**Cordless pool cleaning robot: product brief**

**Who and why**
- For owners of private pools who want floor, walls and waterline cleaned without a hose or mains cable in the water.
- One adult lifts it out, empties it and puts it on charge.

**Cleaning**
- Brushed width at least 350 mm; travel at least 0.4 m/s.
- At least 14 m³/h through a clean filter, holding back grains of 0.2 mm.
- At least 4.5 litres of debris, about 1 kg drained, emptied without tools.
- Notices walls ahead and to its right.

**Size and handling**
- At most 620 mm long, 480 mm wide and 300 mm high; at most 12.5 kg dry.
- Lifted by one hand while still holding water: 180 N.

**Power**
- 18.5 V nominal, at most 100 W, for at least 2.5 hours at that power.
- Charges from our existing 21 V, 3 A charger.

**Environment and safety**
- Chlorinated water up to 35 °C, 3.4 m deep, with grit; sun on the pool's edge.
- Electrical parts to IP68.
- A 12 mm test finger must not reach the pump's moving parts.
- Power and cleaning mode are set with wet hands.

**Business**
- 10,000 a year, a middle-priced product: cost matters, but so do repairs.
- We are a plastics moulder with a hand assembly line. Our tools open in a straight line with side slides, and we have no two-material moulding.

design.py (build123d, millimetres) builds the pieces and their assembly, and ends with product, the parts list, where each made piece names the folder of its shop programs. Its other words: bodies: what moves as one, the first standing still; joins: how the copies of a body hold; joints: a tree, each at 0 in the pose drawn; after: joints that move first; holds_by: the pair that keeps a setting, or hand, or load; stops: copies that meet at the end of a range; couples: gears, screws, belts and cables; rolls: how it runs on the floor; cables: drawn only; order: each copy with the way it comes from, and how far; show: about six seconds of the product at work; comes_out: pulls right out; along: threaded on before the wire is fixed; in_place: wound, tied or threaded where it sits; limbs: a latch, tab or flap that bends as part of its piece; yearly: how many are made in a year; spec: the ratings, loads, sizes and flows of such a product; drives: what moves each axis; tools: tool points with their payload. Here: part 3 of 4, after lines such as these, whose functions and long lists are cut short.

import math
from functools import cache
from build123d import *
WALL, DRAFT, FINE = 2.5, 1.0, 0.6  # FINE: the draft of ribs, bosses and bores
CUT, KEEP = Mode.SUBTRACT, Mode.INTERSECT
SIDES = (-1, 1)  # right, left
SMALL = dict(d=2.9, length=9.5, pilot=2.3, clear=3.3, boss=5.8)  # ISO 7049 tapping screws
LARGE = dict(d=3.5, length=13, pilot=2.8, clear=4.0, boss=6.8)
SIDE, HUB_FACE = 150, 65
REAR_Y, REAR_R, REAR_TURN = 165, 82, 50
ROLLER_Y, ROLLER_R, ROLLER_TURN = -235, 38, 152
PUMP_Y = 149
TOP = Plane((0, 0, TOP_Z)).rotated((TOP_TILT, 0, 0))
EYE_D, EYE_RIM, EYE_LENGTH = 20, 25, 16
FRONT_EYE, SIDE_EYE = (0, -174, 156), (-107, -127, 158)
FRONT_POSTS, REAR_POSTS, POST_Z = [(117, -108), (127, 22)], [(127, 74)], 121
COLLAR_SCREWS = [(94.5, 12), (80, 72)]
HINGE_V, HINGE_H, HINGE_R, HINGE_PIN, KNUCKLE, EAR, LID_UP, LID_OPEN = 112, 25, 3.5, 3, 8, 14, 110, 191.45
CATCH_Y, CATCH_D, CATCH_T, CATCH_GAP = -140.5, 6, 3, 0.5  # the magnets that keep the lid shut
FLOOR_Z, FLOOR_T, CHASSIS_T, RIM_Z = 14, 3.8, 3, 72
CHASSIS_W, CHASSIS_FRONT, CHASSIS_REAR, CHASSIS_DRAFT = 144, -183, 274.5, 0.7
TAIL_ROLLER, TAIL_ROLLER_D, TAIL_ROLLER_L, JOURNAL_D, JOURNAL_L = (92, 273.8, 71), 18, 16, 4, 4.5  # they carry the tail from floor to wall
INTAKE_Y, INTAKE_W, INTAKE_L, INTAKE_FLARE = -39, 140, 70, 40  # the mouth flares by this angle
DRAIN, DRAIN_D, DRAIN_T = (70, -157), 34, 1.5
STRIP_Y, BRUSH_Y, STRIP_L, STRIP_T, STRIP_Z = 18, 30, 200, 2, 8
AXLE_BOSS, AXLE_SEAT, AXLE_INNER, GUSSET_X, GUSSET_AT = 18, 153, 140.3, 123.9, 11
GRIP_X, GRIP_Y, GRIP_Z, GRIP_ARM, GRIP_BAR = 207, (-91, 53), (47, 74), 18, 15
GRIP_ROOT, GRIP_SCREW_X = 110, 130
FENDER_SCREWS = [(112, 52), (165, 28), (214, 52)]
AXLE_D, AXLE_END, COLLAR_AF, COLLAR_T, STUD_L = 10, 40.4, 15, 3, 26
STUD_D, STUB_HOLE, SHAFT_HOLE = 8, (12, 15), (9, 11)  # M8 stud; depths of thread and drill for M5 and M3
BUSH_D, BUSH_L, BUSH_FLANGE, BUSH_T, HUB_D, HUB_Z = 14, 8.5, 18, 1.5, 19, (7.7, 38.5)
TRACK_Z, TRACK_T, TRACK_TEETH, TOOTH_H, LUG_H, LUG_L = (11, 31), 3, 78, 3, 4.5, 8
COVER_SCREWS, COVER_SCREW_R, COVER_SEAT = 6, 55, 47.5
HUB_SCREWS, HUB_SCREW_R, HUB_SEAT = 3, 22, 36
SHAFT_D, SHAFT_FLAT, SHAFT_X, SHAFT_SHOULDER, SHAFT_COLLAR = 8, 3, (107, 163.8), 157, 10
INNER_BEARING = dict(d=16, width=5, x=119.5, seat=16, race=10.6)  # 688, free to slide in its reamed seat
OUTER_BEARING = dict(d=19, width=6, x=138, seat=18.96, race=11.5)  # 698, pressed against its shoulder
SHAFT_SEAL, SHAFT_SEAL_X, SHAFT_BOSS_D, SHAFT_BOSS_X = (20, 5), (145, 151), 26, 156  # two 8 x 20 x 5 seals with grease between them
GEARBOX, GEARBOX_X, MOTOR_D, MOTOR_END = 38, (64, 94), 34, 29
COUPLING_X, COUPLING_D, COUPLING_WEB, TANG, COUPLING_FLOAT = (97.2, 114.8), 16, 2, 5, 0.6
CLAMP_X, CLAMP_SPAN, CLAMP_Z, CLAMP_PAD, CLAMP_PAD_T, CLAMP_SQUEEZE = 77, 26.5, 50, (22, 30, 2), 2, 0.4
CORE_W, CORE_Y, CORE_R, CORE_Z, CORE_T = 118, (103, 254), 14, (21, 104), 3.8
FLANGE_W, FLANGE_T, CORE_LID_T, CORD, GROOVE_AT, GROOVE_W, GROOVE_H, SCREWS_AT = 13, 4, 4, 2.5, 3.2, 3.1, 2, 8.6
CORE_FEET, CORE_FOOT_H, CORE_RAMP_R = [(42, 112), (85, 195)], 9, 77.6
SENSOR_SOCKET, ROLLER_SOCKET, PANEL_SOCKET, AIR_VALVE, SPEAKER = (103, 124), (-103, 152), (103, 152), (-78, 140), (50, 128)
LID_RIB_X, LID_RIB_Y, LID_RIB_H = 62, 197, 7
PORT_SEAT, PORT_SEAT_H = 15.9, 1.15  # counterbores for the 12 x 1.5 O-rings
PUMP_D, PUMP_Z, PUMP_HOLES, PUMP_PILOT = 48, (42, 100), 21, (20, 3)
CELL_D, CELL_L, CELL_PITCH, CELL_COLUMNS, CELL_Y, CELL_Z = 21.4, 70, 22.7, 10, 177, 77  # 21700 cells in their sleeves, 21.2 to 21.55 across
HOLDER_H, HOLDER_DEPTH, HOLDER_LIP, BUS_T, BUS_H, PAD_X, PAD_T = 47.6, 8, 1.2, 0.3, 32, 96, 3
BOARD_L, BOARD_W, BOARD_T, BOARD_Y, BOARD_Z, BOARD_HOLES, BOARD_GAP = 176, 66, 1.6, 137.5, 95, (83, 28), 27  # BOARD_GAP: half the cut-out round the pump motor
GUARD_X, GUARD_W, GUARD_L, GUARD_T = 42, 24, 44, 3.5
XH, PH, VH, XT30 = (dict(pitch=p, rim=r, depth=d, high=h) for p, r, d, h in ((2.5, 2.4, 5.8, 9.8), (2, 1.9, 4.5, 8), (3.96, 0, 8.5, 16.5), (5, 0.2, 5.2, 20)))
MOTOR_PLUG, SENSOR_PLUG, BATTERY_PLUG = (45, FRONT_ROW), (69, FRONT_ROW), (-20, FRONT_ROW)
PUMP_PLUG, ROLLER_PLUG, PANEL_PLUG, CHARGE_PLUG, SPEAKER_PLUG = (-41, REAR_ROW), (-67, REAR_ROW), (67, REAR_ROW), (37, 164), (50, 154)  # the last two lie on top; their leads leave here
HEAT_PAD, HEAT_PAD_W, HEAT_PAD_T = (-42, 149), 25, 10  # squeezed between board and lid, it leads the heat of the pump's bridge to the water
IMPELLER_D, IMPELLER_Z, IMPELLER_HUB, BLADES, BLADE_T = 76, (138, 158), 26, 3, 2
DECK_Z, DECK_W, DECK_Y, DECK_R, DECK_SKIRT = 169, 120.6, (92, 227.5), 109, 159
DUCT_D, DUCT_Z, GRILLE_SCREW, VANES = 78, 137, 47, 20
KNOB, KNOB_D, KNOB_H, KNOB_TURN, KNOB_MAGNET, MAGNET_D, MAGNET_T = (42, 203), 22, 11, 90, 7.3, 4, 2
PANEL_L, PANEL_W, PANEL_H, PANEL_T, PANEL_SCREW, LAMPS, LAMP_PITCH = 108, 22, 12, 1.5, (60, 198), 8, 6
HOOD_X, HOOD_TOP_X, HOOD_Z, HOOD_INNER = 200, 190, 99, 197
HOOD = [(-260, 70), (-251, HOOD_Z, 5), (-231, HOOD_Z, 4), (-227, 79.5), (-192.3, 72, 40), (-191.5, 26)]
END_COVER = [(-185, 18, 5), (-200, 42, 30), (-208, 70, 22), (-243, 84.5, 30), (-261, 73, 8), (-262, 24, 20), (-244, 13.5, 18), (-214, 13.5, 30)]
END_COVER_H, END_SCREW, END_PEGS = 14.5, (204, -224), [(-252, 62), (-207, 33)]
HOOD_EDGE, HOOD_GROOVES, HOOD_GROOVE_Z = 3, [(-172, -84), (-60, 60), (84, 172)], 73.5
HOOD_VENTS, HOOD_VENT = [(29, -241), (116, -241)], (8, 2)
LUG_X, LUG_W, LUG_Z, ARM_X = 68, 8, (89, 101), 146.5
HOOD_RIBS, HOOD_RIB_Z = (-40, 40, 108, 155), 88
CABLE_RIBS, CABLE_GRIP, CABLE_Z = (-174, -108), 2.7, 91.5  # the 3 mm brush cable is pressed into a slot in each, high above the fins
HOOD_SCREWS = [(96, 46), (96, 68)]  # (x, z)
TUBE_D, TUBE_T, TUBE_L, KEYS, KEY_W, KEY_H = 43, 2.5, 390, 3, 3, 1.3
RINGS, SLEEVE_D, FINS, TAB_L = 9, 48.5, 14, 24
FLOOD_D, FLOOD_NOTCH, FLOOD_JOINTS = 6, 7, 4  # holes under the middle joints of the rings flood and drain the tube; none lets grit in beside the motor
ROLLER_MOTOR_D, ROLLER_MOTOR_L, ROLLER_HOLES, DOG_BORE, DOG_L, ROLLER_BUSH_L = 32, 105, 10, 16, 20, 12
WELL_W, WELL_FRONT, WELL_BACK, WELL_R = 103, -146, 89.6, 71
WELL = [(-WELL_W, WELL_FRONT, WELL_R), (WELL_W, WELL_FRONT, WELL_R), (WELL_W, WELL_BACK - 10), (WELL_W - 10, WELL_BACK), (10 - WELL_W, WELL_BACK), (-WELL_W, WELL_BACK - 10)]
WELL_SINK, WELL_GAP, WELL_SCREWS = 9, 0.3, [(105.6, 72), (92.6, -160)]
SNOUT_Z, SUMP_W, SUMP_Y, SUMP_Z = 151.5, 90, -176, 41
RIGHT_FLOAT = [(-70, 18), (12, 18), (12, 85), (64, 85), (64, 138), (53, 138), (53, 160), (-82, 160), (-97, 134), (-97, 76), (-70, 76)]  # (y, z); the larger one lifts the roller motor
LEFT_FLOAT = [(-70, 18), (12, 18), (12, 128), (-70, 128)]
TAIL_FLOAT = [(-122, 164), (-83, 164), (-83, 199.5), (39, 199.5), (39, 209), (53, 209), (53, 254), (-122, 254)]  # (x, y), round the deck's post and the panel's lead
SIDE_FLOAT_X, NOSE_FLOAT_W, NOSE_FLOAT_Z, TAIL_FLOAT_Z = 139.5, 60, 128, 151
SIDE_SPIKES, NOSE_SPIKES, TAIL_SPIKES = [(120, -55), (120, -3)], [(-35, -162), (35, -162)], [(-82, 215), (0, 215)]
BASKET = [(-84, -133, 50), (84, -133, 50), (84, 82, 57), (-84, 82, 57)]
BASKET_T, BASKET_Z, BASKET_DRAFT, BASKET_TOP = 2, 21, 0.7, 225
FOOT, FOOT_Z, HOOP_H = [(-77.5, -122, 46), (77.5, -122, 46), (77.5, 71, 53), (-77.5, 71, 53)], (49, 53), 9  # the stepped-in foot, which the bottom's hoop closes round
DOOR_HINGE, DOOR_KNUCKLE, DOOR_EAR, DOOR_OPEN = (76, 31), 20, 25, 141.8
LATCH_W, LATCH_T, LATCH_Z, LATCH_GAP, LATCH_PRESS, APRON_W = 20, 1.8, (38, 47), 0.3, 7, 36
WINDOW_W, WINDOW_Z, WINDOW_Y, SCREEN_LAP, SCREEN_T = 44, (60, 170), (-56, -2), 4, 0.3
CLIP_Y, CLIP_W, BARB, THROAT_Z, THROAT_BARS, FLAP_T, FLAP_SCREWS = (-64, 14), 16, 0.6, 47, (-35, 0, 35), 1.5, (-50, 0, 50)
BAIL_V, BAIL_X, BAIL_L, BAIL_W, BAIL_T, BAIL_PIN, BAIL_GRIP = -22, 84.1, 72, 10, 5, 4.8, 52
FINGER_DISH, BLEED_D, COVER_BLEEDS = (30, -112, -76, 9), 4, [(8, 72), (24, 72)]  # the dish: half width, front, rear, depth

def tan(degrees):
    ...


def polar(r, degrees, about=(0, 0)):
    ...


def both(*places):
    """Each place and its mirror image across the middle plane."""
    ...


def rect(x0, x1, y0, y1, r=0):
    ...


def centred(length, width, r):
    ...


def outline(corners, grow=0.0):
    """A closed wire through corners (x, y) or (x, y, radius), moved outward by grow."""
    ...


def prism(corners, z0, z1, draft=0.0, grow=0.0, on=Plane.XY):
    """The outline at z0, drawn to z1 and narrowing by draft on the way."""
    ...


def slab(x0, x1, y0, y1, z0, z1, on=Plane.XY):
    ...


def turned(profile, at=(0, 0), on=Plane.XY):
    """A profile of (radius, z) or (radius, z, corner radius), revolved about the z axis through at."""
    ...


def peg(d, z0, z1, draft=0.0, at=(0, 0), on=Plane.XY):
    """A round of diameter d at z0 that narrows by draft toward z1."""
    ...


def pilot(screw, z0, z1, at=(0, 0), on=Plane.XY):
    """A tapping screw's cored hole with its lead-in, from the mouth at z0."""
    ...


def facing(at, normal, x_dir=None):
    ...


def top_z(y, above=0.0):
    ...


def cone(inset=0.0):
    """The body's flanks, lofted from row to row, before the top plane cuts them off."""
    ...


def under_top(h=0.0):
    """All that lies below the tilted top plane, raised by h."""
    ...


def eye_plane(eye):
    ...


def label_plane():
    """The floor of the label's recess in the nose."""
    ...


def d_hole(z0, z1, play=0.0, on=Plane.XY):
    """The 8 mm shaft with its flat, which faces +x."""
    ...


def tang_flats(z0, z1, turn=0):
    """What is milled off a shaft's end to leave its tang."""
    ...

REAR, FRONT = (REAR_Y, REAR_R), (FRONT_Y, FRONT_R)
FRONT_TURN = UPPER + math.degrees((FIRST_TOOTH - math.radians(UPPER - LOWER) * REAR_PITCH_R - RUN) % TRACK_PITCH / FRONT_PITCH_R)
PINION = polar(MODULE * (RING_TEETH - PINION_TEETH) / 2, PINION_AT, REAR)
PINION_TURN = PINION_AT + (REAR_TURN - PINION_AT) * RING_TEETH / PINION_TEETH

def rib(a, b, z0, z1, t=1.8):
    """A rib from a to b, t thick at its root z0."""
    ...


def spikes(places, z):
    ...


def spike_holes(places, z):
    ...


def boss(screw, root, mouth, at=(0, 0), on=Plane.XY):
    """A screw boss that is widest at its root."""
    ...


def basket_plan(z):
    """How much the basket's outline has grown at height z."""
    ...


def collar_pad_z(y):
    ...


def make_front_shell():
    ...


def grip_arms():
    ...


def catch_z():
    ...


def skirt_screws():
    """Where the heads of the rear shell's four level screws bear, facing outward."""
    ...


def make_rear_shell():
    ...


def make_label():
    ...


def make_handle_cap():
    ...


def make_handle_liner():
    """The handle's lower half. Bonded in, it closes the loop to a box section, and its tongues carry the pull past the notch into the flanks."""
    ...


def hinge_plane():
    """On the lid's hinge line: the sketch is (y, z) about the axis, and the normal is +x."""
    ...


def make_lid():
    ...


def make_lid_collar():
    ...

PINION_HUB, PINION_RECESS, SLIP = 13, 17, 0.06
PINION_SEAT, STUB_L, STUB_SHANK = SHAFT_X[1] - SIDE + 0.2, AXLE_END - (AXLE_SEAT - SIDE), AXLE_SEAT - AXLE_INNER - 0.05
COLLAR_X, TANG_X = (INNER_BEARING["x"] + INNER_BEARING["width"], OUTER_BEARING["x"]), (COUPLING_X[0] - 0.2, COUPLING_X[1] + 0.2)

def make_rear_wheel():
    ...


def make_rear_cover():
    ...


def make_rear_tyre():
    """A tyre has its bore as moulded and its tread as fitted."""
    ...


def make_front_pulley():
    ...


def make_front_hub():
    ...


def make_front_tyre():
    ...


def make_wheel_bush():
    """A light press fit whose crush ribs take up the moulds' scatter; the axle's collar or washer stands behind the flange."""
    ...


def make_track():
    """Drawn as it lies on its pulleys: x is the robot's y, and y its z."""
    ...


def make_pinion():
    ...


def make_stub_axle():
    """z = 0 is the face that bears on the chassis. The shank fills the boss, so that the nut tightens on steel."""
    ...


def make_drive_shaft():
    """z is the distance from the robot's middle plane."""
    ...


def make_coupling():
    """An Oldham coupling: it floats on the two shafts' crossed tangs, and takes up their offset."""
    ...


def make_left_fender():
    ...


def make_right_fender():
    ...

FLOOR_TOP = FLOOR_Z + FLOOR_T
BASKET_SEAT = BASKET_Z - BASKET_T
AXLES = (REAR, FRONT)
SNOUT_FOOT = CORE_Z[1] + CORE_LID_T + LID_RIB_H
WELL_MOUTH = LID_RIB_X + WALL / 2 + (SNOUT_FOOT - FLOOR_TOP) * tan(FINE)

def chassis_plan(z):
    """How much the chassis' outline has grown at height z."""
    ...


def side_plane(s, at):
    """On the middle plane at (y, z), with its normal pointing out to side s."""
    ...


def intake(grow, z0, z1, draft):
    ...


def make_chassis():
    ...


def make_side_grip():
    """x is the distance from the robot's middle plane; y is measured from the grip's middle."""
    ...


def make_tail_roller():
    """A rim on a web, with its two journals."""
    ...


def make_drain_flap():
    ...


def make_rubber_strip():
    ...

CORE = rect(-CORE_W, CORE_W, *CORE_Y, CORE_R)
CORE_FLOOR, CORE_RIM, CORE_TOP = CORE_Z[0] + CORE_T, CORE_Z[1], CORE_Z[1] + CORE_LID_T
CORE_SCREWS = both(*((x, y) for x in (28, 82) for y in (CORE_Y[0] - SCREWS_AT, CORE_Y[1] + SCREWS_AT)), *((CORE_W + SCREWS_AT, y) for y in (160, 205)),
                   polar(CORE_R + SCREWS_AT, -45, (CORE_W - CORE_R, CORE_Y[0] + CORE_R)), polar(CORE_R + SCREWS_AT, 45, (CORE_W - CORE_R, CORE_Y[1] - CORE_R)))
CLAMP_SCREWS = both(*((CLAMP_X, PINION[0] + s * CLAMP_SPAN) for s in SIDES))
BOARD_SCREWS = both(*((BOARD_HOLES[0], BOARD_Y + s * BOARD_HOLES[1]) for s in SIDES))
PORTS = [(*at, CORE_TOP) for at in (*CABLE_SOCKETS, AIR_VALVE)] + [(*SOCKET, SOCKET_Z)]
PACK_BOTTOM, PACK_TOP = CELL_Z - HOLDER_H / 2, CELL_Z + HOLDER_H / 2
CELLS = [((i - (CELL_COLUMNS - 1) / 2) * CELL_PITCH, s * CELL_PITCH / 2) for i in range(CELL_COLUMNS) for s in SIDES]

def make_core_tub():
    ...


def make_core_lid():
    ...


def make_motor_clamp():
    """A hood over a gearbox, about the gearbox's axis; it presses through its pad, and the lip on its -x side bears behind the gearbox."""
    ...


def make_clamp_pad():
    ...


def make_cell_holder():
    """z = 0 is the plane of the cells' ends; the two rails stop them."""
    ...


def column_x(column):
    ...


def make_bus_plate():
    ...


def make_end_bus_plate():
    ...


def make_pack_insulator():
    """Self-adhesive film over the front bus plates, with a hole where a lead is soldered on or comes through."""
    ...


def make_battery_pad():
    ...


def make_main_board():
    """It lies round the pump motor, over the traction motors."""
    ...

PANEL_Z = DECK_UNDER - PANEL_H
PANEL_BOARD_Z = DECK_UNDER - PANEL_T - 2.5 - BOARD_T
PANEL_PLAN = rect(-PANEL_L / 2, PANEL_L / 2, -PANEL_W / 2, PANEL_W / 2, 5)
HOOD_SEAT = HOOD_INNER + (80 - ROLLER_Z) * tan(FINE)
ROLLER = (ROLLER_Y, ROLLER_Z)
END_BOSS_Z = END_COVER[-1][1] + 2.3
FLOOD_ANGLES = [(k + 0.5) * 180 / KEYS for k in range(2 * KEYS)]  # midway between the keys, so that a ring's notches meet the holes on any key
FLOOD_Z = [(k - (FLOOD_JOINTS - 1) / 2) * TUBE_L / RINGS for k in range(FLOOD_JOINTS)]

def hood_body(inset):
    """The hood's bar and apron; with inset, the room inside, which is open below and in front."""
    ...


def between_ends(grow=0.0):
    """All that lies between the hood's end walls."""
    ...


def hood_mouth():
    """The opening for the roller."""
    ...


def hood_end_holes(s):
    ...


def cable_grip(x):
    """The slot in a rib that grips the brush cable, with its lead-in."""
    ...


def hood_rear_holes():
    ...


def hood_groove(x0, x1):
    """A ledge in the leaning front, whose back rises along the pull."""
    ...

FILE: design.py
@cache
def make_hood():
    with BuildPart() as part:
        add(hood_body(0))
        fillet([edge for edge in part.edges() if abs(edge.center().X) > HOOD_TOP_X - 5 and edge.center().Y < HOOD[1][0] + 3 and edge.center().Z > 81], HOOD_EDGE)
        add(prism(END_COVER, -HOOD_X, HOOD_X, on=Plane.YZ) - between_ends())
        # behind: lugs in the nose, arms beside the chassis, and screw bosses
        add([prism(rect(s * LUG_X - LUG_W / 2, s * LUG_X + LUG_W / 2, *LUG_Z, 2), 234, 203, FINE, 0.3, Plane.XZ)
             & prism([(-240, 80), (-200, 80), (-200, LUG_Z[1], 3), (-212, LUG_Z[1]), (-240, HOOD_Z - 1.5)], -100, 100, on=Plane.YZ) for s in SIDES])
        add([prism(rect(s * ARM_X - 1.7, s * ARM_X + 1.7, 46, 78.5), 226, 158, FINE, on=Plane.XZ) & prism(rect(-240, -160, 40, 78.5, 14), -200, 200, on=Plane.YZ) for s in SIDES]
            + [boss(LARGE, 215, chassis_plan(at[1]) - CHASSIS_FRONT, at, Plane.XZ) for at in both(*HOOD_SCREWS)]
            + [Plane.XZ * rib(*((s * x, z) for x, z in HOOD_SCREWS), 215, 0.3 - CHASSIS_FRONT, 2.6) for s in SIDES])
        add([hood_body(WALL), hood_mouth()], mode=CUT)
        # ribs in the bar, and at each end the pegs and the boss for its cover
        add([rib((x, -254), (x, -229), HOOD_Z - 1, HOOD_RIB_Z, 1.6) & hood_body(1) for x in HOOD_RIBS + CABLE_RIBS])
        add([cable_grip(x) for x in CABLE_RIBS], mode=CUT)
        for s in SIDES:
            x, y = s * END_SCREW[0], END_SCREW[1]
            add([peg(4, HOOD_X, HOOD_X + 6, FINE, on=side_plane(s, at)) for at in END_PEGS] + [prism(rect(y - 3.1, y + 3.1, END_BOSS_Z, END_BOSS_Z + 9, 0.5), s * HOOD_X, x + s * 3.1, FINE, on=Plane.YZ)])
            add([pilot(SMALL, END_BOSS_Z, END_BOSS_Z + 7.8, (x, y)), *hood_end_holes(s)], mode=CUT)
        # grooves along the front, and slots that let the air out of the bar
        add([hood_groove(*span) for span in HOOD_GROOVES] + [Pos(*at) * prism(centred(*HOOD_VENT, 0.9), HOOD_Z - WALL - 0.1, HOOD_Z + 1) for at in both(*HOOD_VENTS)], mode=CUT)
        add(hood_rear_holes(), mode=CUT)
    return part.part


def end_cover_notch():
    return prism(rect(HOOD_X - 5, END_SCREW[0] + 1.7, END_SCREW[1] - 1.7, END_SCREW[1] + 1.7, 1.6), 5, END_BOSS_Z + 1)


def end_cover_body(inset):
    with BuildPart() as body:
        add(prism(END_COVER, HOOD_X, HOOD_X + END_COVER_H - inset, FINE, -inset, Plane.YZ))
        fillet(body.edges().group_by(Axis.X)[-1], 4.5 - inset)
    return body.part


@cache
def make_left_end_cover():
    with BuildPart() as part:
        add(end_cover_body(0))
        add(end_cover_body(2.2), mode=CUT)
        add([peg(7.4, HOOD_X + END_COVER_H - 2, HOOD_X + 0.5, FINE, on=side_plane(1, at)) for at in END_PEGS])
        add([end_cover_notch()] + [peg(4.1, HOOD_X, HOOD_X + END_COVER_H - 3, FINE, on=side_plane(1, at)) for at in END_PEGS], mode=CUT)
    return part.part


@cache
def make_right_end_cover():
    with BuildPart() as part:
        add(make_left_end_cover())
        mirror(about=Plane.YZ, mode=Mode.REPLACE)
    return part.part


def flood_holes(d, heights):
    """Rounds that point away from the roller's axis."""
    return [Rot(0, 0, a) * peg(d, TUBE_D / 2 - 2 * TUBE_T, SLEEVE_D / 2 + 1, at=(0, z), on=Plane.YZ) for z in heights for a in FLOOD_ANGLES]


def make_roller_tube():
    with BuildPart() as part:
        with BuildSketch():
            Circle(TUBE_D / 2)
            with PolarLocations(TUBE_D / 2, KEYS):
                Rectangle(2 * KEY_H, KEY_W)
            Circle(TUBE_D / 2 - TUBE_T, mode=CUT)
            with PolarLocations(TUBE_D / 2 - TUBE_T, KEYS, start_angle=180 / KEYS):
                Rectangle(2 * KEY_H, KEY_W)
        extrude(amount=TUBE_L / 2, both=True)
        add(flood_holes(FLOOD_D, FLOOD_Z), mode=CUT)
    return part.part


@cache
def make_brush_ring():
    """One ninth of the brush; the short tab points to +x."""
    half, root = TUBE_L / RINGS / 2, SLEEVE_D / 2 - 1
    with BuildPart() as part:
        with BuildSketch():
            Circle(SLEEVE_D / 2)
            Circle(TUBE_D / 2 - 0.45, mode=CUT)
            with PolarLocations(TUBE_D / 2, KEYS):
                Rectangle(2 * KEY_H + 0.2, KEY_W + 0.3, mode=CUT)
        extrude(amount=half, both=True)
        # notches in the sleeve's ends leave the tube's holes open
        add(flood_holes(FLOOD_NOTCH, (-half, half)), mode=CUT)
        with BuildSketch():
            with PolarLocations(0, FINS - 1, start_angle=360 / FINS, angular_range=360 * (FINS - 1) / FINS):
                Polygon((root, -1.1), (ROLLER_R - 0.05, 1.5), (ROLLER_R - 0.25, 2.5), (root, 1.1), align=None)
        extrude(amount=half - 0.5, both=True)
        with BuildSketch():
            Polygon((root, -2), (ROLLER_R - 5, -1.2), (ROLLER_R - 5, 1.2), (root, 2), align=None)
        extrude(amount=TAB_L / 2, both=True)
    return part.part

def tube_plug(length, oversize):
    """Adds a plug for the roller tube, with ways for its inner keys; its lead-in lies away from z = 0."""
    r = TUBE_D / 2 - TUBE_T
    add([peg(2 * r + oversize, 0, 7), peg(2 * r + oversize, 7, length, DRAFT)])
    with PolarLocations(r, KEYS, start_angle=180 / KEYS):
        add(prism(rect(-KEY_H - 0.1, 2, -KEY_W / 2 - 0.1, KEY_W / 2 + 0.1), 0, length, -FINE), mode=CUT)


@cache
def make_roller_bush():
    """The tube's keys turn it, and the hood's end wall keeps it in."""
    with BuildPart() as part:
        tube_plug(ROLLER_BUSH_L, 0.1)
        add(peg(TUBE_D, -BUSH_T, 0))
        add(peg(ROLLER_MOTOR_D + 0.8, -BUSH_T, ROLLER_BUSH_L, FINE), mode=CUT)
    return part.part


@cache
def make_drive_dog():
    """Screwed to the motor's shaft; the tube's keys slide in it."""
    with BuildPart() as part:
        tube_plug(DOG_L, -0.7)
        add(turned([(SHAFT_D / 2 + 3, WALL), (TUBE_D / 2 - TUBE_T - 3.6, WALL), (TUBE_D / 2 - TUBE_T - 3.4, DOG_L), (SHAFT_D / 2 + 2.8, DOG_L)]), mode=CUT)
        add([peg(SHAFT_D + 7, DOG_BORE, DOG_L), d_hole(0, DOG_BORE / 2, SLIP), d_hole(DOG_BORE / 2, DOG_BORE, 2 * SLIP)], mode=CUT)
    return part.part


@cache
def make_roller_pin():
    """The roller's left journal; z = 0 bears on the hood's end wall."""
    length = ROLLER_BUSH_L + 3
    holes = both((ROLLER_HOLES, 0))
    with BuildPart() as part:
        add(peg(ROLLER_MOTOR_D + 0.1, 0.6, length, FINE))
        chamfer(part.edges().group_by(Axis.Z)[-1], 0.8)
        add(peg(ROLLER_MOTOR_D - 5, 0.6, length - WALL, FINE), mode=CUT)
        add([boss(LARGE, length - WALL, 0, at) for at in holes] + [rib((-14.5, 0), (14.5, 0), length - WALL, 1)])
        add([pilot(LARGE, 0, length - WALL - 0.5, at) for at in holes], mode=CUT)
    return part.part


# ---- Basket well and floats


def well_body(inset):
    """The sleeve round the basket with its snout over the pump and its sump over the drain flaps; with inset, the room inside."""
    snout = rect(-LID_RIB_X, LID_RIB_X, 70, LID_RIB_Y)
    return (prism(WELL, FLOOR_TOP, 230, FINE, -inset) & under_top(-WELL_SINK - inset)) + [
        prism(snout, SNOUT_FOOT, SNOUT_Z - inset, FINE, WALL / 2 - inset), prism(rect(-SUMP_W, SUMP_W, SUMP_Y, -100, 8), FLOOR_TOP, SUMP_Z - inset, DRAFT, -inset)]


def well_mouth():
    """The gap under the snout, which the chassis' wall closes."""
    return prism(rect(-WELL_MOUTH, WELL_MOUTH, 70, 220), FLOOR_TOP, SNOUT_FOOT, FINE)


def well_pilots():
    return [pilot(LARGE, FLOOR_TOP, FLOOR_TOP + 10.5, at) for at in both(*WELL_SCREWS)]


@cache
def make_basket_well():
    with BuildPart() as part:
        add(well_body(0))
        add([peg(LARGE["boss"] + 0.8, FLOOR_TOP, FLOOR_TOP + 12.5, DRAFT, at) for at in both(*WELL_SCREWS)] + spikes(NOSE_SPIKES, SUMP_Z))
        add([well_body(WALL), well_mouth(), *well_pilots()], mode=CUT)
        # openings that fit round the basket and the duct
        add([prism(BASKET, 165, 230, -BASKET_DRAFT, basket_plan(165) + WELL_GAP), peg(DUCT_D + 5.6, SNOUT_Z - WALL, SNOUT_Z, -DRAFT, (0, PUMP_Y))], mode=CUT)
    return part.part


def float_room():
    """The room inside shells and chassis."""
    return cone(WALL + 0.5) + slab(-150, 150, -100, 100, 0, RIM_Z)


def side_spike_holes(s):
    return spike_holes([(s * x, y) for x, y in SIDE_SPIKES], FLOOR_TOP)


def side_float(s, corners):
    """Fills the cheek between the well and the shell, with a notch for the chassis' post."""
    x, y = FRONT_POSTS[1]
    with BuildPart() as part:
        add(prism([(*corner, 3) for corner in corners], s * (WELL_W + 0.1), s * SIDE_FLOAT_X, DRAFT, on=Plane.YZ))
        add(float_room(), mode=KEEP)
        add([prism(rect(y - 9, y + 9, 0, 200), s * (x - 9), s * 150, -DRAFT, on=Plane.YZ), *side_spike_holes(s)], mode=CUT)
    return part.part


@cache
def make_right_float():
    return side_float(-1, RIGHT_FLOAT)


@cache
def make_left_float():
    return side_float(1, LEFT_FLOAT)


@cache
def make_nose_float():
    """Stands on the sump, between the chassis' front wall and the well."""
    front, rear = CHASSIS_FRONT - chassis_plan(SUMP_Z) + CHASSIS_T, WELL_FRONT + (SUMP_Z - FLOOR_TOP) * tan(FINE)
    with BuildPart() as part:
        add(prism(rect(-NOSE_FLOAT_W, NOSE_FLOAT_W, front + 0.5, rear - 0.5, 4), SUMP_Z, NOSE_FLOAT_Z, -FINE))
        add(spike_holes(NOSE_SPIKES, SUMP_Z), mode=CUT)
    return part.part


def tail_grooves(grow=0.0):
    """They clear the core lid's ribs."""
    ribs = [((x, LID_RIB_Y), (x, CORE_Y[1] + 2)) for x in (-LID_RIB_X, -PUMP_HOLES, PUMP_HOLES)] + [((-CORE_W - 10, LID_RIB_Y - 0.5), (-LID_RIB_X - 10, LID_RIB_Y - 0.5))]
    return [rib(*ends, CORE_TOP, CORE_TOP + LID_RIB_H + 0.5 + grow, 4 + 2 * grow) for ends in ribs]


@cache
def make_tail_float():
    with BuildPart() as part:
        add(prism([(*corner, 3) for corner in TAIL_FLOAT], CORE_TOP, TAIL_FLOAT_Z, DRAFT))
        add(cone(WALL + 0.5), mode=KEEP)
        add(tail_grooves() + spike_holes(TAIL_SPIKES, CORE_TOP), mode=CUT)
    return part.part


# ---- Basket

BAIL_H = BASKET_T + BAIL_T / 2 + 0.05
FLAP_Y = INTAKE_Y - INTAKE_L / 2 - 6
FLAP = rect(-INTAKE_W / 2 - 4, INTAKE_W / 2 + 4, -6, INTAKE_L + 11, 5)
MESH = WINDOW_W + 2 * SCREEN_LAP, WINDOW_Z[1] - WINDOW_Z[0] + 2 * SCREEN_LAP, 5 + SCREEN_LAP
APRON_Z = BASKET_Z + HOOP_H + 1
LATCH_Y = BASKET[0][1] - basket_plan(LATCH_Z[0]) + LATCH_T + LATCH_GAP  # the front of the latch's arm


def foot_plan(z):
    """How much the foot's outline has grown at height z."""
    return (z - BASKET_Z) * tan(BASKET_DRAFT)


def basket_body(inset):
    """The basket's outside, from its foot up; with inset, the room inside."""
    low, high = (z + 0.7 * inset for z in FOOT_Z)
    feet = [Pos(0, 0, z) * outline(FOOT, foot_plan(z) - inset) for z in (BASKET_Z, low)]
    return Solid.make_loft(feet + [Pos(0, 0, z) * outline(BASKET, basket_plan(z) - inset) for z in (high, 230)], ruled=True)


def screen_planes():
    """The middle of each window, on the wall's inner side, facing outward with y upward."""
    z, lean = sum(WINDOW_Z) / 2, -tan(BASKET_DRAFT)
    grow = basket_plan(z) - BASKET_T
    places = [((s * (BASKET[1][0] + grow), y, z), (s, 0, lean), (0, s, 0)) for s in SIDES for y in WINDOW_Y]
    places += [((0, BASKET[0][1] - grow, z), (0, -1, lean), (1, 0, 0)), ((0, BASKET[2][1] + grow, z), (0, 1, lean), (-1, 0, 0))]
    return [facing(*place) for place in places]


def basket_windows(reach):
    half = (WINDOW_Z[1] - WINDOW_Z[0]) / 2
    level = lambda plane: Plane(plane.origin, x_dir=plane.x_dir, z_dir=(plane.z_dir.X, plane.z_dir.Y, 0))
    return [prism(rect(-WINDOW_W / 2, WINDOW_W / 2, -half, half, 5), -1.5, reach, on=level(plane)) for plane in screen_planes()]


def clip_z(y):
    """The upper edge of a clip's window."""
    return top_z(y) - 4


def bail_plane():
    """On the basket handle's axis: the sketch is (y, z) about it, and the normal is +x."""
    return Plane(TOP.from_local_coords((0, BAIL_V, BAIL_H)), x_dir=(0, 1, 0), z_dir=(1, 0, 0))


def door_plane():
    """On the bottom's hinge line, in the same way."""
    return side_plane(1, DOOR_HINGE)


def basket_side_holes(s, reach):
    """The windows for the cover's clips, and the holes for the handle and the hinge pin."""
    x = BASKET[1][0]
    return ([slab(s * (x - 3), s * (x + reach), y - CLIP_W / 2 - 0.5, y + CLIP_W / 2 + 0.5, clip_z(y) - 4, clip_z(y)) for y in CLIP_Y]
            + [peg(BAIL_PIN + 0.3, s * (x - 3), s * (x + reach), on=bail_plane()), peg(HINGE_PIN - 0.08, s * (DOOR_KNUCKLE - 4), s * (x + reach), on=door_plane())])


def latch_window(reach):
    return prism(rect(-LATCH_W / 2 - 1, LATCH_W / 2 + 1, LATCH_Z[0], LATCH_Z[1] + 1.5, 0.8), -LATCH_Y - LATCH_GAP, reach - LATCH_Y, on=Plane.XZ)


@cache
def make_basket():
    (y, z), top = DOOR_HINGE, FOOT_Z[1] + 0.5
    front = lambda z: BASKET[0][1] - basket_plan(z)
    with BuildPart() as part:
        add(basket_body(0))
        # in front an apron with the latch's window, behind two knuckles for the hinge
        add(prism([(front(top), top), (front(top) + 2.1, top), (front(APRON_Z) + 1.6, APRON_Z), (front(APRON_Z), APRON_Z)], -APRON_W / 2, APRON_W / 2, on=Plane.YZ)
            & prism(rect(-APRON_W / 2, APRON_W / 2, -140, -120), top, APRON_Z, FINE))
        add([rib((s * (APRON_W / 2 - 1), front(top) + 0.6), (s * (APRON_W / 2 - 1), FOOT[0][1] + 1), top, APRON_Z, 2) for s in SIDES])
        knuckle = prism([(-7, -HINGE_R), (HINGE_R - 0.2, -HINGE_R, 3), (HINGE_R + 0.1, top - z), (-7, top - z)], -40, 40, on=door_plane())
        add([rib((s * (DOOR_KNUCKLE - 1.4), FOOT[2][1] - 1), (s * (DOOR_KNUCKLE - 1.4), y + 5), top, z - HINGE_R, 3.2) & knuckle for s in SIDES])
        add(basket_body(BASKET_T), mode=CUT)
        # the side walls rise to two ears, so that the handle lifts the frame and not the cover
        add(under_top() + prism([(-12, -9), (12, -9), (5, 6, 5), (-5, 6, 5)], -100, 100, on=bail_plane()), mode=KEEP)
        add(basket_windows(6) + basket_side_holes(-1, 5) + basket_side_holes(1, 5) + [latch_window(5)], mode=CUT)
    return part.part


def throat_cores():
    """The flap's bosses are hollow below their screws."""
    return [peg(3.6, BASKET_SEAT, THROAT_Z - 11.5, DRAFT, (x, FLAP_Y)) for x in FLAP_SCREWS]


@cache
def make_basket_bottom():
    """A door that swings down to empty the basket when its latch is pressed in. It hangs free, well short of where its rear edge meets the knuckles."""
    (y, z), top, (catch, tip), ear = DOOR_HINGE, BASKET_Z + HOOP_H, LATCH_Z, (DOOR_KNUCKLE + DOOR_EAR) / 2 + 0.1
    with BuildPart() as part:
        add(prism(BASKET, BASKET_SEAT, BASKET_Z, grow=basket_plan(BASKET_Z)))
        add(prism(FOOT, BASKET_Z, top, FINE, 2.6) - prism(FOOT, BASKET_Z, top, -1.5, 0.4) - prism(rect(-ear + 2, ear - 2, 60, 90), BASKET_Z, top, -FINE))
        # ears of the hinge, and the latch with its button
        profile = prism([(-HINGE_R, BASKET_SEAT - z), (HINGE_R, BASKET_SEAT - z), (HINGE_R - 0.2, HINGE_R, 3.2), (0.2 - HINGE_R, HINGE_R, 3.2)], -40, 40, on=door_plane())
        add([rib((s * ear, y - 5), (s * ear, y + 5), BASKET_Z, z + HINGE_R, DOOR_EAR - DOOR_KNUCKLE) & profile for s in SIDES])
        add(prism([(LATCH_Y, BASKET_Z), (LATCH_Y, catch + 0.15), (LATCH_Y - 1.9, catch + 0.15), (LATCH_Y - 1.9, tip - 3.5), (LATCH_Y + 0.2, tip), (LATCH_Y + LATCH_T - 0.15, tip), (LATCH_Y + LATCH_T + 0.15, BASKET_Z)],
                  -LATCH_W / 2, LATCH_W / 2, on=Plane.YZ) & prism(rect(-LATCH_W / 2, LATCH_W / 2, -140, -120), BASKET_Z, tip, FINE))
        # throat, with bosses for its flap and bars that carry it
        add([intake(2.4, BASKET_Z, THROAT_Z, FINE)] + [boss(SMALL, BASKET_Z, THROAT_Z, (x, FLAP_Y)) for x in FLAP_SCREWS])
        add([rib((x, FLAP_Y), (x, FLAP_Y + 5), BASKET_Z, THROAT_Z) for x in FLAP_SCREWS])
        add([intake(0.3, BASKET_SEAT, THROAT_Z, FINE), peg(HINGE_PIN + 0.2, -DOOR_EAR - 1, DOOR_EAR + 1, on=door_plane())]
            + [pilot(SMALL, THROAT_Z, THROAT_Z - 10, (x, FLAP_Y)) for x in FLAP_SCREWS] + throat_cores(), mode=CUT)
        add([rib((x, INTAKE_Y - INTAKE_L / 2 - 1), (x, INTAKE_Y + INTAKE_L / 2 + 1), THROAT_Z, THROAT_Z - 6, 2) for x in THROAT_BARS])
    return part.part


def make_intake_flap():
    """y = 0 is the line of its screws."""
    with BuildPart() as part:
        with BuildSketch():
            add(Face(outline(FLAP)))
            with Locations(*[(x, 0) for x in FLAP_SCREWS]):
                Circle(SMALL["clear"] / 2, mode=CUT)
        extrude(amount=FLAP_T)
    return part.part


def make_filter_mesh():
    """Woven polypropylene; the water passes its 150 micron openings, which are not drawn."""
    with BuildPart() as part:
        with BuildSketch():
            RectangleRounded(*MESH)
        extrude(amount=SCREEN_T)
    return part.part


def barb(s, y):
    """A clip of the cover; both its flanks slope, so that the cover pulls off for rinsing."""
    z = clip_z(y) - 0.1
    x = BASKET[1][0] + basket_plan(z) - BASKET_T
    return prism([(s * u, v) for u, v in ((x - 1, z), (x, z), (x + BARB, z - 0.4), (x + BARB, z - 1), (x - 0.4, z - 3.4), (x - 1, z - 3.4))], -y - CLIP_W / 2, -y + CLIP_W / 2, on=Plane.XZ)


def finger_dish(grow):
    """The hollow under the handle's grip."""
    half, front, rear, depth = FINGER_DISH
    return prism(rect(-half, half, front, rear, 10), BASKET_T, BASKET_T - depth - grow, 20, grow, TOP)


@cache
def make_basket_cover():
    axis = bail_plane().origin.Y
    with BuildPart() as part:
        add(prism(BASKET, 170, 235, grow=basket_plan(top_z(axis))) & slab(-200, 200, -200, 200, 0, BASKET_T, on=TOP))
        skirt = [Solid.make_loft([Wire((prism(BASKET, 160, 240, grow=basket_plan(top_z(BASKET[0][1])) - inset + shift) & under_top(h)).faces().sort_by(Axis.Z)[-1].outer_wire()) for h, shift in ((0.5, 0), (-10, lean))], ruled=True)
                 for inset, lean in ((BASKET_T - 0.1, -0.25), (BASKET_T + 1.8, 0.15))]
        add([skirt[0] - skirt[1], finger_dish(BASKET_T)] + [barb(s, y) for s in SIDES for y in CLIP_Y])
        # notches for the basket's ears, and holes at the highest end that let the air out
        add([finger_dish(0)] + [slab(s * (BAIL_X - 2.5), s * 90, axis - 11, axis + 12, 190, 220) for s in SIDES] + [peg(BLEED_D, 210, 230, at=at) for at in both(*COVER_BLEEDS)], mode=CUT)
    return part.part


@cache
def make_basket_handle():
    """About its pins, lying flat toward -y. The pins point inward, so that the load draws them further in."""
    inner, outer = BAIL_X, BAIL_X + 6
    half = [(BAIL_GRIP - 1, BAIL_W - BAIL_L, 9), (inner, -12, 3), (inner, 0), (outer, 0), (outer, -15, 8), (BAIL_GRIP + 4, -BAIL_L, 18)]
    with BuildPart() as part:
        with BuildSketch():
            add(Face(outline(half + [(-x, *rest) for x, *rest in half[::-1]])))
        extrude(amount=BAIL_T / 2, both=True)
        fillet([edge for edge in part.edges() if edge.center().Y < -1 and abs(edge.center().Z) > 1], 1.2)
        add([turned([(0, outer), (BAIL_T / 2 - 0.05, outer), (BAIL_T / 2 - 0.05, inner), (BAIL_PIN / 2, inner), (BAIL_PIN / 2, inner - 4), (BAIL_PIN / 2 - 1, inner - 5), (0, inner - 5)], on=facing((0, 0, 0), (s, 0, 0))) for s in SIDES])
    return part.part


# ---- Bought parts

BOARD_FACE = BOARD_Z - BOARD_T
PUMP_FLANGE_T, CABLE_PLUG_H, WASHER_T = 3, 35, {3: 0.8, 5: 1, 8: 1.6}
DOG_Z = ROLLER_MOTOR_L + 1.5
CARRIER_D, CARRIER_Z = 20, (ROLLER_MOTOR_L - 13.9, ROLLER_MOTOR_L - 11)  # the planet carrier keeps the output in its gearbox
OUTPUT_END = DOG_Z + DOG_BORE - 0.2
AXLE_WASHER_T, SOCKET_THREAD, CAP_THREAD, EXCITER_H = 1.2, 11, 6, 6


def revolved(*profile):
    """A turned part from its half section."""
    with BuildPart() as part:
        with BuildSketch(Plane.XZ):
            add(Face(outline(profile)))
        revolve(axis=Axis.Z)
    return part.part


def ring(bore, outside, width):
    return revolved((bore / 2, 0), (outside / 2, 0), (outside / 2, width), (bore / 2, width))


def pan_screw(d, length, head, height, tapping=False):
    tip, point = (0.1 * d, 0.8 * d) if tapping else (0.38 * d, 0.12 * d)
    with BuildPart() as part:
        add(revolved((0, -length), (tip, -length), (d / 2, point - length), (d / 2, 0), (head / 2, 0), (head / 2, height / 2), (head * 0.31, height), (0, height)))
        with BuildSketch(Plane.XY.offset(height)):
            Rectangle(d, d / 5)
            Rectangle(d / 5, d)
        extrude(amount=-height * 0.6, mode=CUT)
    return part.part


def nut(d, flats, height, insert=0.0):
    with BuildPart() as part:
        with BuildSketch():
            RegularPolygon(flats / 2, 6, major_radius=False)
        extrude(amount=height)
        add(peg(flats * 1.5, height / 2, height, math.degrees(math.atan(flats / 2 / height))) + peg(flats * 1.5, height / 2, 0, math.degrees(math.atan(flats / 2 / height))), mode=KEEP)
        if insert:
            add(peg(flats * 0.94, height, height + insert, 20))
        add(peg(d, 0, height + insert), mode=CUT)
    return part.part


def o_ring(bore, cord):
    with BuildPart() as part:
        Torus((bore + cord) / 2, cord / 2)
    return part.part


def make_core_seal():
    """An O-ring as it lies in the tub's groove, about its middle plane."""
    path = outline(CORE, GROOVE_AT)
    with BuildPart() as part:
        with BuildSketch(Plane(path @ 0, z_dir=path % 0)):
            Circle(CORD / 2)
        sweep(path=path)
    return part.part


def lip_seal(outside, width):
    """Its rubber case is oversize, and its main lip faces the water."""
    r, shaft = outside / 2 + 0.12, SHAFT_D / 2
    return revolved((shaft - 0.15, 0), (r, 0), (r, width), (r - 1.2, width), (r - 1.2, 1.6), (shaft + 1.3, 1.6), (shaft + 1.3, width - 1), (shaft + 0.5, width - 1), (shaft - 0.15, width - 2.2), (shaft + 0.4, 1.6))


def dowel(length):
    r = HINGE_PIN / 2
    return revolved((0, 0), (r - 0.3, 0), (r, 0.3), (r, length - 0.3), (r - 0.3, length), (0, length))


def make_cable_socket():
    """A keyed M8 socket for a wall, with an M12 shank."""
    return revolved((0, -SOCKET_THREAD), (6, -SOCKET_THREAD), (6, 0), (9, 0), (9, 3), (4, 3), (4, 10), (0, 10))


def make_cable_plug():
    """In the socket's coordinates; its ring nut is drawn as one with its body."""
    return revolved((4, 3), (5.75, 3), (5.75, 13), (5, 13), (5, 26), (3.2, CABLE_PLUG_H), (0, CABLE_PLUG_H), (0, 10.5), (4, 10.5))


def make_air_valve():
    return revolved((0, -10), (6, -10), (6, 0), (8.5, 0), (8.5, 4), (5, 4), (5, 12, 1.5), (0, 12))


def make_charge_socket():
    with BuildPart() as part:
        add(revolved((0, -SOCKET_THREAD), (6, -SOCKET_THREAD), (6, 0), (10.5, 0), (10.5, 3), (8, 3), (8, 3 + CAP_THREAD), (7, 3 + CAP_THREAD), (7, 13), (5.5, 13), (5.5, 4), (0, 4)))
        add([peg(1.5, 4, 11, at=(s * 2.5, 0)) for s in SIDES] + [slab(-1, 1, 4.3, 6, 4, 13)])
    return part.part


def make_charge_cap():
    with BuildPart() as part:
        add(revolved((8, 3), (11, 3), (11, 18, 2), (0, 18), (0, 14), (8, 14)))
        add(prism(rect(-10, 10, -2, 2, 1.5), 17, 28))
    return part.part


def make_sensor():
    """z = 0 is its face."""
    r = EYE_D / 2
    return revolved((0, -EYE_LENGTH), (r, -EYE_LENGTH, 0.8), (r, 0, 0.5), (r - 1.5, 0), (r - 2, -0.6), (0, -0.6))


def make_cell():
    """The plus pole is at the top; the sleeve and the ring that insulate the can's rim are not drawn."""
    r = CELL_D / 2
    return revolved((0, 0), (r, 0, 0.5), (r, CELL_L, 0.5), (7, CELL_L), (7, CELL_L - 1), (5.5, CELL_L - 1), (5.5, CELL_L), (0, CELL_L))


def make_cell_guard():
    """The cells' protection board, with its switching transistors."""
    with BuildPart() as part:
        add(slab(-GUARD_W / 2, GUARD_W / 2, -GUARD_L / 2, GUARD_L / 2, 0, 1.2))
        with GridLocations(9, 9, 2, 3):
            add(slab(-3, 3, -3.2, 3.2, 1.2, GUARD_T))
    return part.part


def make_traction_motor():
    """z is the distance from the robot's middle plane."""
    half = GEARBOX / 2
    with BuildPart() as part:
        add(prism(rect(-half, half, -half, half, 3), *GEARBOX_X))
        add([revolved((0, MOTOR_END), (MOTOR_D / 2, MOTOR_END, 2), (MOTOR_D / 2, GEARBOX_X[0]), (0, GEARBOX_X[0])), peg(18, GEARBOX_X[1], GEARBOX_X[1] + 2)])
        add(peg(SHAFT_D + 0.06, GEARBOX_X[1] - 14, GEARBOX_X[1] + 2), mode=CUT)
    return part.part


def motor_shaft(root, end, flats):
    with BuildPart() as part:
        add(revolved((0, root), (SHAFT_D / 2, root), (SHAFT_D / 2, end - 0.4), (SHAFT_D / 2 - 0.4, end), (0, end)))
        add(flats, mode=CUT)
    return part.part


def flat(z0, z1):
    return slab(SHAFT_FLAT, SHAFT_D, -SHAFT_D, SHAFT_D, z0, z1)


def make_traction_output():
    end = SHAFT_X[0] - COUPLING_WEB
    return motor_shaft(GEARBOX_X[1] - 13.9, end, tang_flats(TANG_X[0], end))


def make_pump_motor():
    (z0, z1), half, spigot, top = PUMP_Z, PUMP_HOLES + 5, PUMP_PILOT[0] / 2 - 0.02, PUMP_Z[1] + PUMP_PILOT[1]
    with BuildPart() as part:
        add(revolved((0, z0), (PUMP_D / 2, z0, 3), (PUMP_D / 2, z1), (spigot, z1), (spigot, top), (0, top)))
        add(prism(rect(-half, half, -half, half, 5), z1 - PUMP_FLANGE_T, z1))
        with GridLocations(2 * PUMP_HOLES, 2 * PUMP_HOLES, 2, 2):
            add(peg(LARGE["clear"], z1 - PUMP_FLANGE_T, z1), mode=CUT)
        add(peg(SHAFT_D + 0.06, z0 + 4, top), mode=CUT)
    return part.part


def make_pump_rotor():
    top = IMPELLER_Z[1]
    with BuildPart() as part:
        add(motor_shaft(PUMP_Z[0] + 4.1, top - 0.3, flat(top - SHAFT_D, top)))
        add(peg(5, top - 0.3, top + 9))
    return part.part


def make_roller_motor():
    """z = 0 bears on the hood's end wall."""
    r = ROLLER_MOTOR_D / 2
    with BuildPart() as part:
        add(revolved((0, 0.6), (r, 0.6, 0.5), (r, ROLLER_MOTOR_L, 1), (0, ROLLER_MOTOR_L)))
        add(prism(rect(-14, 14, -3, 3, 2), 0, 0.6))
        add([peg(SHAFT_D + 0.06, ROLLER_MOTOR_L - 14, ROLLER_MOTOR_L), peg(CARRIER_D + 0.2, CARRIER_Z[0] - 0.1, CARRIER_Z[1] + 0.05)] + [peg(4, 0, 9, at=at) for at in both((ROLLER_HOLES, 0))], mode=CUT)
    return part.part


def make_roller_output():
    with BuildPart() as part:
        add([motor_shaft(CARRIER_Z[0], OUTPUT_END, flat(DOG_Z, OUTPUT_END)), peg(CARRIER_D, *CARRIER_Z)])
        add(peg(3, OUTPUT_END - SHAFT_HOLE[0], OUTPUT_END), mode=CUT)
    return part.part


def connector(family, poles):
    """A top-entry header with its plug in it; a rib keys the two."""
    half, depth, high = (poles * family["pitch"] + family["rim"]) / 2, family["depth"] / 2, family["high"]
    with BuildPart() as part:
        add(slab(-half, half, -depth, depth, 0, 0.7 * high))
        add(slab(0.8 - half, half - 0.8, 0.8 - depth, depth - 0.8, 0.7 * high, high))
        add(slab(-1.2, 1.2, 0, depth, 0.7 * high, high - 0.5))
    return part.part


def side_connector(family, poles):
    """A side-entry header with its plug in it; the wires leave toward -y at y = 0."""
    half = (poles * family["pitch"] + family["rim"]) / 2
    with BuildPart() as part:
        add(slab(-half, half, 2.5, family["high"] + 3, 0, family["depth"]))
        add(slab(0.8 - half, half - 0.8, 0, 2.5, 0.8, family["depth"] - 0.8))
    return part.part


def make_strip_brush():
    """Lies like the rubber strip: y is upward. Its bristles reach the floor."""
    half = FLOOR_Z / 2 - 1
    with BuildPart() as part:
        add(slab(-STRIP_L / 2, STRIP_L / 2, 0, half, 0, STRIP_T))
        with GridLocations(5, 0, STRIP_L // 5, 1):
            add(slab(-2, 2, half - FLOOR_Z, 0, 0.3, STRIP_T - 0.3))
    return part.part


def make_heat_pad():
    with BuildPart() as part:
        with BuildSketch():
            Rectangle(HEAT_PAD_W, HEAT_PAD_W)
        extrude(amount=HEAT_PAD_T)
    return part.part


def make_potting():
    """The resin under the panel board, in the box's coordinates."""
    with BuildPart() as part:
        add(prism(PANEL_PLAN, 0, PANEL_BOARD_Z - PANEL_Z, DRAFT, -PANEL_T))
    return part.part


# ---- Assembly


def seat(at, normal=(0, 0, 1)):
    """The place of a screw, nut or washer that bears at a point and faces along normal."""
    return facing(at, normal).location


def level(places, z, way=1):
    return [seat((x, y, z), (0, 0, way)) for x, y in places]


def axle(s, at, turn=0, x=SIDE):
    """On an axis across the robot, x out to side s and facing outward."""
    return Plane((s * x, *at), x_dir=(0, *polar(1, turn)), z_dir=(s, 0, 0)).location


def up(z, way=1):
    return Pos(0, 0, z) * Rot(0 if way > 0 else 180, 0, 0)


def pack_end(s):
    """On the cells' front (-1) or rear (1) ends, facing away from them."""
    return Plane((0, CELL_Y + CELL_L * (s > 0), CELL_Z), x_dir=(1, 0, 0), z_dir=(0, s, 0)).location


def under_board(x, y):
    return Plane((x, y, BOARD_FACE), x_dir=(-1, 0, 0), z_dir=(0, 0, -1)).location


REARS, FRONTS = [axle(s, REAR, REAR_TURN) for s in SIDES], [axle(s, FRONT, FRONT_TURN) for s in SIDES]
PINIONS, SHAFTS = [axle(s, PINION, PINION_TURN) for s in SIDES], [axle(s, PINION, PINION_TURN, 0) for s in SIDES]
STUBS = [axle(s, at, 0, 0) for at in AXLES for s in SIDES]
ROLLER_AXIS, ROLLER_ENDS = axle(1, ROLLER, ROLLER_TURN, 0), [axle(s, ROLLER, 0, HOOD_SEAT) * up(0, -1) for s in SIDES]
KNOBS = [Pos(s * KNOB[0], KNOB[1], DECK_Z) * Rot(0, 0, 90 - 90 * s - KNOB_TURN / 2) for s in SIDES]
PANEL, PUMP = Pos(0, KNOB[1], PANEL_Z), Pos(0, PUMP_Y)
BUS_PLATES = [(-1, 2), (-1, 6), (1, 0), (1, 4)]  # end of the pack, first column
END_BUS_PLATES = [(-1, 0), (1, 8)]
STRIPS = [Plane((0, y + STRIP_T / 2, FLOOR_Z / 2 + 1), x_dir=(1, 0, 0), z_dir=(0, -1, 0)).location for y in (STRIP_Y, BRUSH_Y)]


if __name__ == "__main__":
    small, large = pan_screw(2.9, 9.5, 5.5, 2.4, True), pan_screw(3.5, 13, 6.6, 2.9, True)
    washer, thin_nut, socket, plug = ring(3.2, 9, WASHER_T[3]), nut(12, 18, 6), make_cable_socket(), make_cable_plug()
    magnet, catch = (revolved((0, 0), (d / 2, 0), (d / 2, t), (0, t)) for d, t in ((MAGNET_D, MAGNET_T), (CATCH_D, CATCH_T)))
    bush, cell, screen, stub_axle = make_wheel_bush(), make_cell(), make_filter_mesh(), make_stub_axle()
    inner_ring = lambda size: up(size["x"]) * ring(SHAFT_D, size["race"], size["width"])
    outer_ring = lambda size: up(size["x"]) * ring(size["race"] + 0.4, size["d"], size["width"])
    assembly = Compound(children=[
        Location() * make_chassis(),  # Chassis-1
        Location() * make_front_shell(),  # Front shell-1
        Location() * make_rear_shell(),  # Rear shell-1
        Location() * make_handle_cap(),  # Handle cap-1
        Location() * make_handle_liner(),  # Handle liner-1
        Location() * make_lid_collar(),  # Lid collar-1
        Location() * make_lid(),  # Lid-1
        label_plane().location * make_label(),  # Label-1
        hinge_plane().location * up(-EAR) * dowel(2 * EAR),  # Hinge pin-1
        *[Pos(0, CATCH_Y, catch_z() + z) * catch for z in (-CATCH_T, CATCH_GAP)],  # Catch magnet
        *[eye_plane(eye).location * make_sensor() for eye in (FRONT_EYE, SIDE_EYE)],  # Sensor
        *[seat((x, y, collar_pad_z(y)), (0, 0, -1)) * large for x, y in both(*COLLAR_SCREWS)],  # Collar screw
        *[place * large for place in level(both(*FRONT_POSTS, *REAR_POSTS), POST_Z - 3, -1)],  # Shell screw
        *[plane.location * small for plane in skirt_screws()],  # Skirt screw
        *[Pos(0, sum(GRIP_Y) / 2) * Rot(0, 0, 90 - 90 * s) * make_side_grip() for s in SIDES],  # Side grip
        *[place * large for place in level(both(*((GRIP_SCREW_X, y) for y in grip_arms())), GRIP_Z[0] + 3)],  # Grip screw
        axle(-1, REAR, 180) * make_right_fender(),  # Right fender-1
        axle(1, REAR) * make_left_fender(),  # Left fender-1
        *[axle(s, at, 0, SIDE + WALL) * large for s in SIDES for at in FENDER_SCREWS],  # Fender screw
        *[place * make_drain_flap() for place in level(both(DRAIN), FLOOR_Z, -1)],  # Drain flap
        *[place * small for place in level(both(DRAIN), FLOOR_Z - DRAIN_T, -1)],  # Drain screw
        *[axle(s, TAIL_ROLLER[1:], 0, TAIL_ROLLER[0]) * make_tail_roller() for s in SIDES],  # Tail roller
        STRIPS[0] * make_rubber_strip(),  # Rubber strip-1
        STRIPS[1] * make_strip_brush(),  # Strip brush-1
        *[place * up(AXLE_SEAT) * stub_axle for place in STUBS],  # Stub axle
        *[place * up(AXLE_INNER, -1) * ring(8.4, 16, WASHER_T[8]) for place in STUBS],  # Stud washer
        *[place * up(AXLE_INNER - WASHER_T[8], -1) * nut(8, 13, 6.8, 2.4) for place in STUBS],  # Stud nut

        *[place * up(SIDE + AXLE_END) * ring(5.3, 15, AXLE_WASHER_T) for place in STUBS],  # Axle washer
        *[place * up(SIDE + AXLE_END + AXLE_WASHER_T) * pan_screw(5, 10, 9.5, 3.7) for place in STUBS],  # Axle screw
        *[place * end * bush for place in REARS + FRONTS for end in (up(HUB_Z[0] - BUSH_T), up(HUB_Z[1] + BUSH_T, -1))],  # Wheel bush
        *[place * make_rear_wheel() for place in REARS],  # Rear wheel
        *[place * make_rear_tyre() for place in REARS],  # Rear tyre
        *[place * make_rear_cover() for place in REARS],  # Rear cover
        *[place * Pos(*polar(COVER_SCREW_R, 360 * k / COVER_SCREWS), COVER_SEAT + WALL) * small for place in REARS for k in range(COVER_SCREWS)],  # Cover screw
        *[place * make_front_pulley() for place in FRONTS],  # Front pulley
        *[place * make_front_hub() for place in FRONTS],  # Front hub
        *[place * make_front_tyre() for place in FRONTS],  # Front tyre
        *[place * Pos(*polar(HUB_SCREW_R, 360 * k / HUB_SCREWS)) * up(HUB_SEAT - WALL, -1) * small for place in FRONTS for k in range(HUB_SCREWS)],  # Hub screw
        *[Plane.YZ.offset(x).location * make_track() for x in (-SIDE - TRACK_Z[1], SIDE + TRACK_Z[0])],  # Track
        *[place * make_pinion() for place in PINIONS],  # Pinion
        *[place * up(PINION_SEAT) * washer for place in PINIONS],  # Pinion washer
        *[place * up(PINION_SEAT + WASHER_T[3]) * pan_screw(3, 8, 5.6, 2.4) for place in PINIONS],  # Pinion screw
        *[place * make_drive_shaft() for place in SHAFTS],  # Drive shaft
        *[place * make_coupling() for place in SHAFTS],  # Coupling
        *[place * inner_ring(INNER_BEARING) for place in SHAFTS],  # Bearing inner ring
        *[place * outer_ring(INNER_BEARING) for place in SHAFTS],  # Bearing outer ring
        *[place * inner_ring(OUTER_BEARING) for place in SHAFTS],  # Main bearing inner ring
        *[place * outer_ring(OUTER_BEARING) for place in SHAFTS],  # Main bearing outer ring
        *[place * up(x) * lip_seal(*SHAFT_SEAL) for place in SHAFTS for x in SHAFT_SEAL_X],  # Shaft seal
        *[axle(s, PINION, 0, 0) * make_traction_motor() for s in SIDES],  # Traction motor
        *[place * make_traction_output() for place in SHAFTS],  # Traction output
        *[Pos(s * CLAMP_X, *PINION) * up(GEARBOX / 2) * make_clamp_pad() for s in SIDES],  # Clamp pad
        *[Pos(s * CLAMP_X, *PINION) * Rot(0, 0, 90 - 90 * s) * make_motor_clamp() for s in SIDES],  # Motor clamp
        *[place * large for place in level(CLAMP_SCREWS, CLAMP_Z + 3)],  # Clamp screw
        Location() * make_core_tub(),  # Core tub-1
        Location() * make_core_lid(),  # Core lid-1
        Pos(0, 0, CORE_RIM - GROOVE_H / 2) * make_core_seal(),  # Core seal-1
        *[place * revolved((1.5, -6), (2, -6), (2, 0), (1.5, 0)) for place in level(CORE_SCREWS, CORE_RIM)],  # Insert
        *[place * pan_screw(3, 10, 5.6, 2.4) for place in level(CORE_SCREWS, CORE_TOP)],  # Core screw
        *[place * large for place in level(both(*CORE_FEET), CORE_Z[0] - 3, -1)],  # Foot screw
        *[pack_end(1 if k // 4 % 2 else -1) * Pos(*at, -CELL_L) * cell for k, at in enumerate(CELLS)],  # Cell
        *[pack_end(s) * make_cell_holder() for s in SIDES],  # Cell holder
        *[pack_end(s) * Pos(column_x(first + 1.5), 0) * make_bus_plate() for s, first in BUS_PLATES],  # Bus plate
        *[pack_end(s) * Pos(column_x(first + 0.5), 0) * make_end_bus_plate() for s, first in END_BUS_PLATES],  # End bus plate
        pack_end(-1) * up(BUS_T) * make_pack_insulator(),  # Pack insulator-1
        pack_end(-1) * Pos(GUARD_X, 0, HOLDER_LIP) * make_cell_guard(),  # Protection board-1
        *[Pos(s * PAD_X, CELL_Y + CELL_L / 2, PACK_TOP) * make_battery_pad() for s in SIDES],  # Battery pad
        under_board(0, BOARD_Y) * up(-BOARD_T) * make_main_board(),  # Main board-1
        Pos(*HEAT_PAD, BOARD_Z) * make_heat_pad(),  # Heat pad-1
        *[place * small for place in level(BOARD_SCREWS, BOARD_FACE, -1)],  # Board screw
        *[under_board(*at) * connector(XH, 8) for at in both(MOTOR_PLUG)],  # Motor connector
        *[under_board(*at) * connector(XH, 4) for at in both(SENSOR_PLUG)],  # Signal connector
        under_board(*ROLLER_PLUG) * connector(XH, 3),  # Roller connector-1
        under_board(*PANEL_PLUG) * connector(XH, 5),  # Panel connector-1
        under_board(*PUMP_PLUG) * connector(VH, 3),  # Pump connector-1
        under_board(*BATTERY_PLUG) * connector(XT30, 2),  # Battery connector-1
        Pos(*SPEAKER_PLUG, BOARD_Z) * side_connector(PH, 2),  # Speaker connector-1
        Pos(*CHARGE_PLUG, BOARD_Z) * Rot(0, 0, 180) * side_connector(XH, 2),  # Charge connector-1
        seat((*SPEAKER, CORE_RIM), (0, 0, -1)) * revolved((0, 0), (14, 0), (14, 2), (10, 2), (10, EXCITER_H), (0, EXCITER_H)),  # Speaker-1
        *[Pos(x, y, z - PORT_SEAT_H / 2) * o_ring(12, 1.5) for x, y, z in PORTS],  # Port seal
        *[place * socket for place in level(both(SENSOR_SOCKET), CORE_TOP)],  # Cable socket
        Pos(*ROLLER_SOCKET, CORE_TOP) * socket,  # Roller socket-1
        Pos(*PANEL_SOCKET, CORE_TOP) * socket,  # Panel socket-1
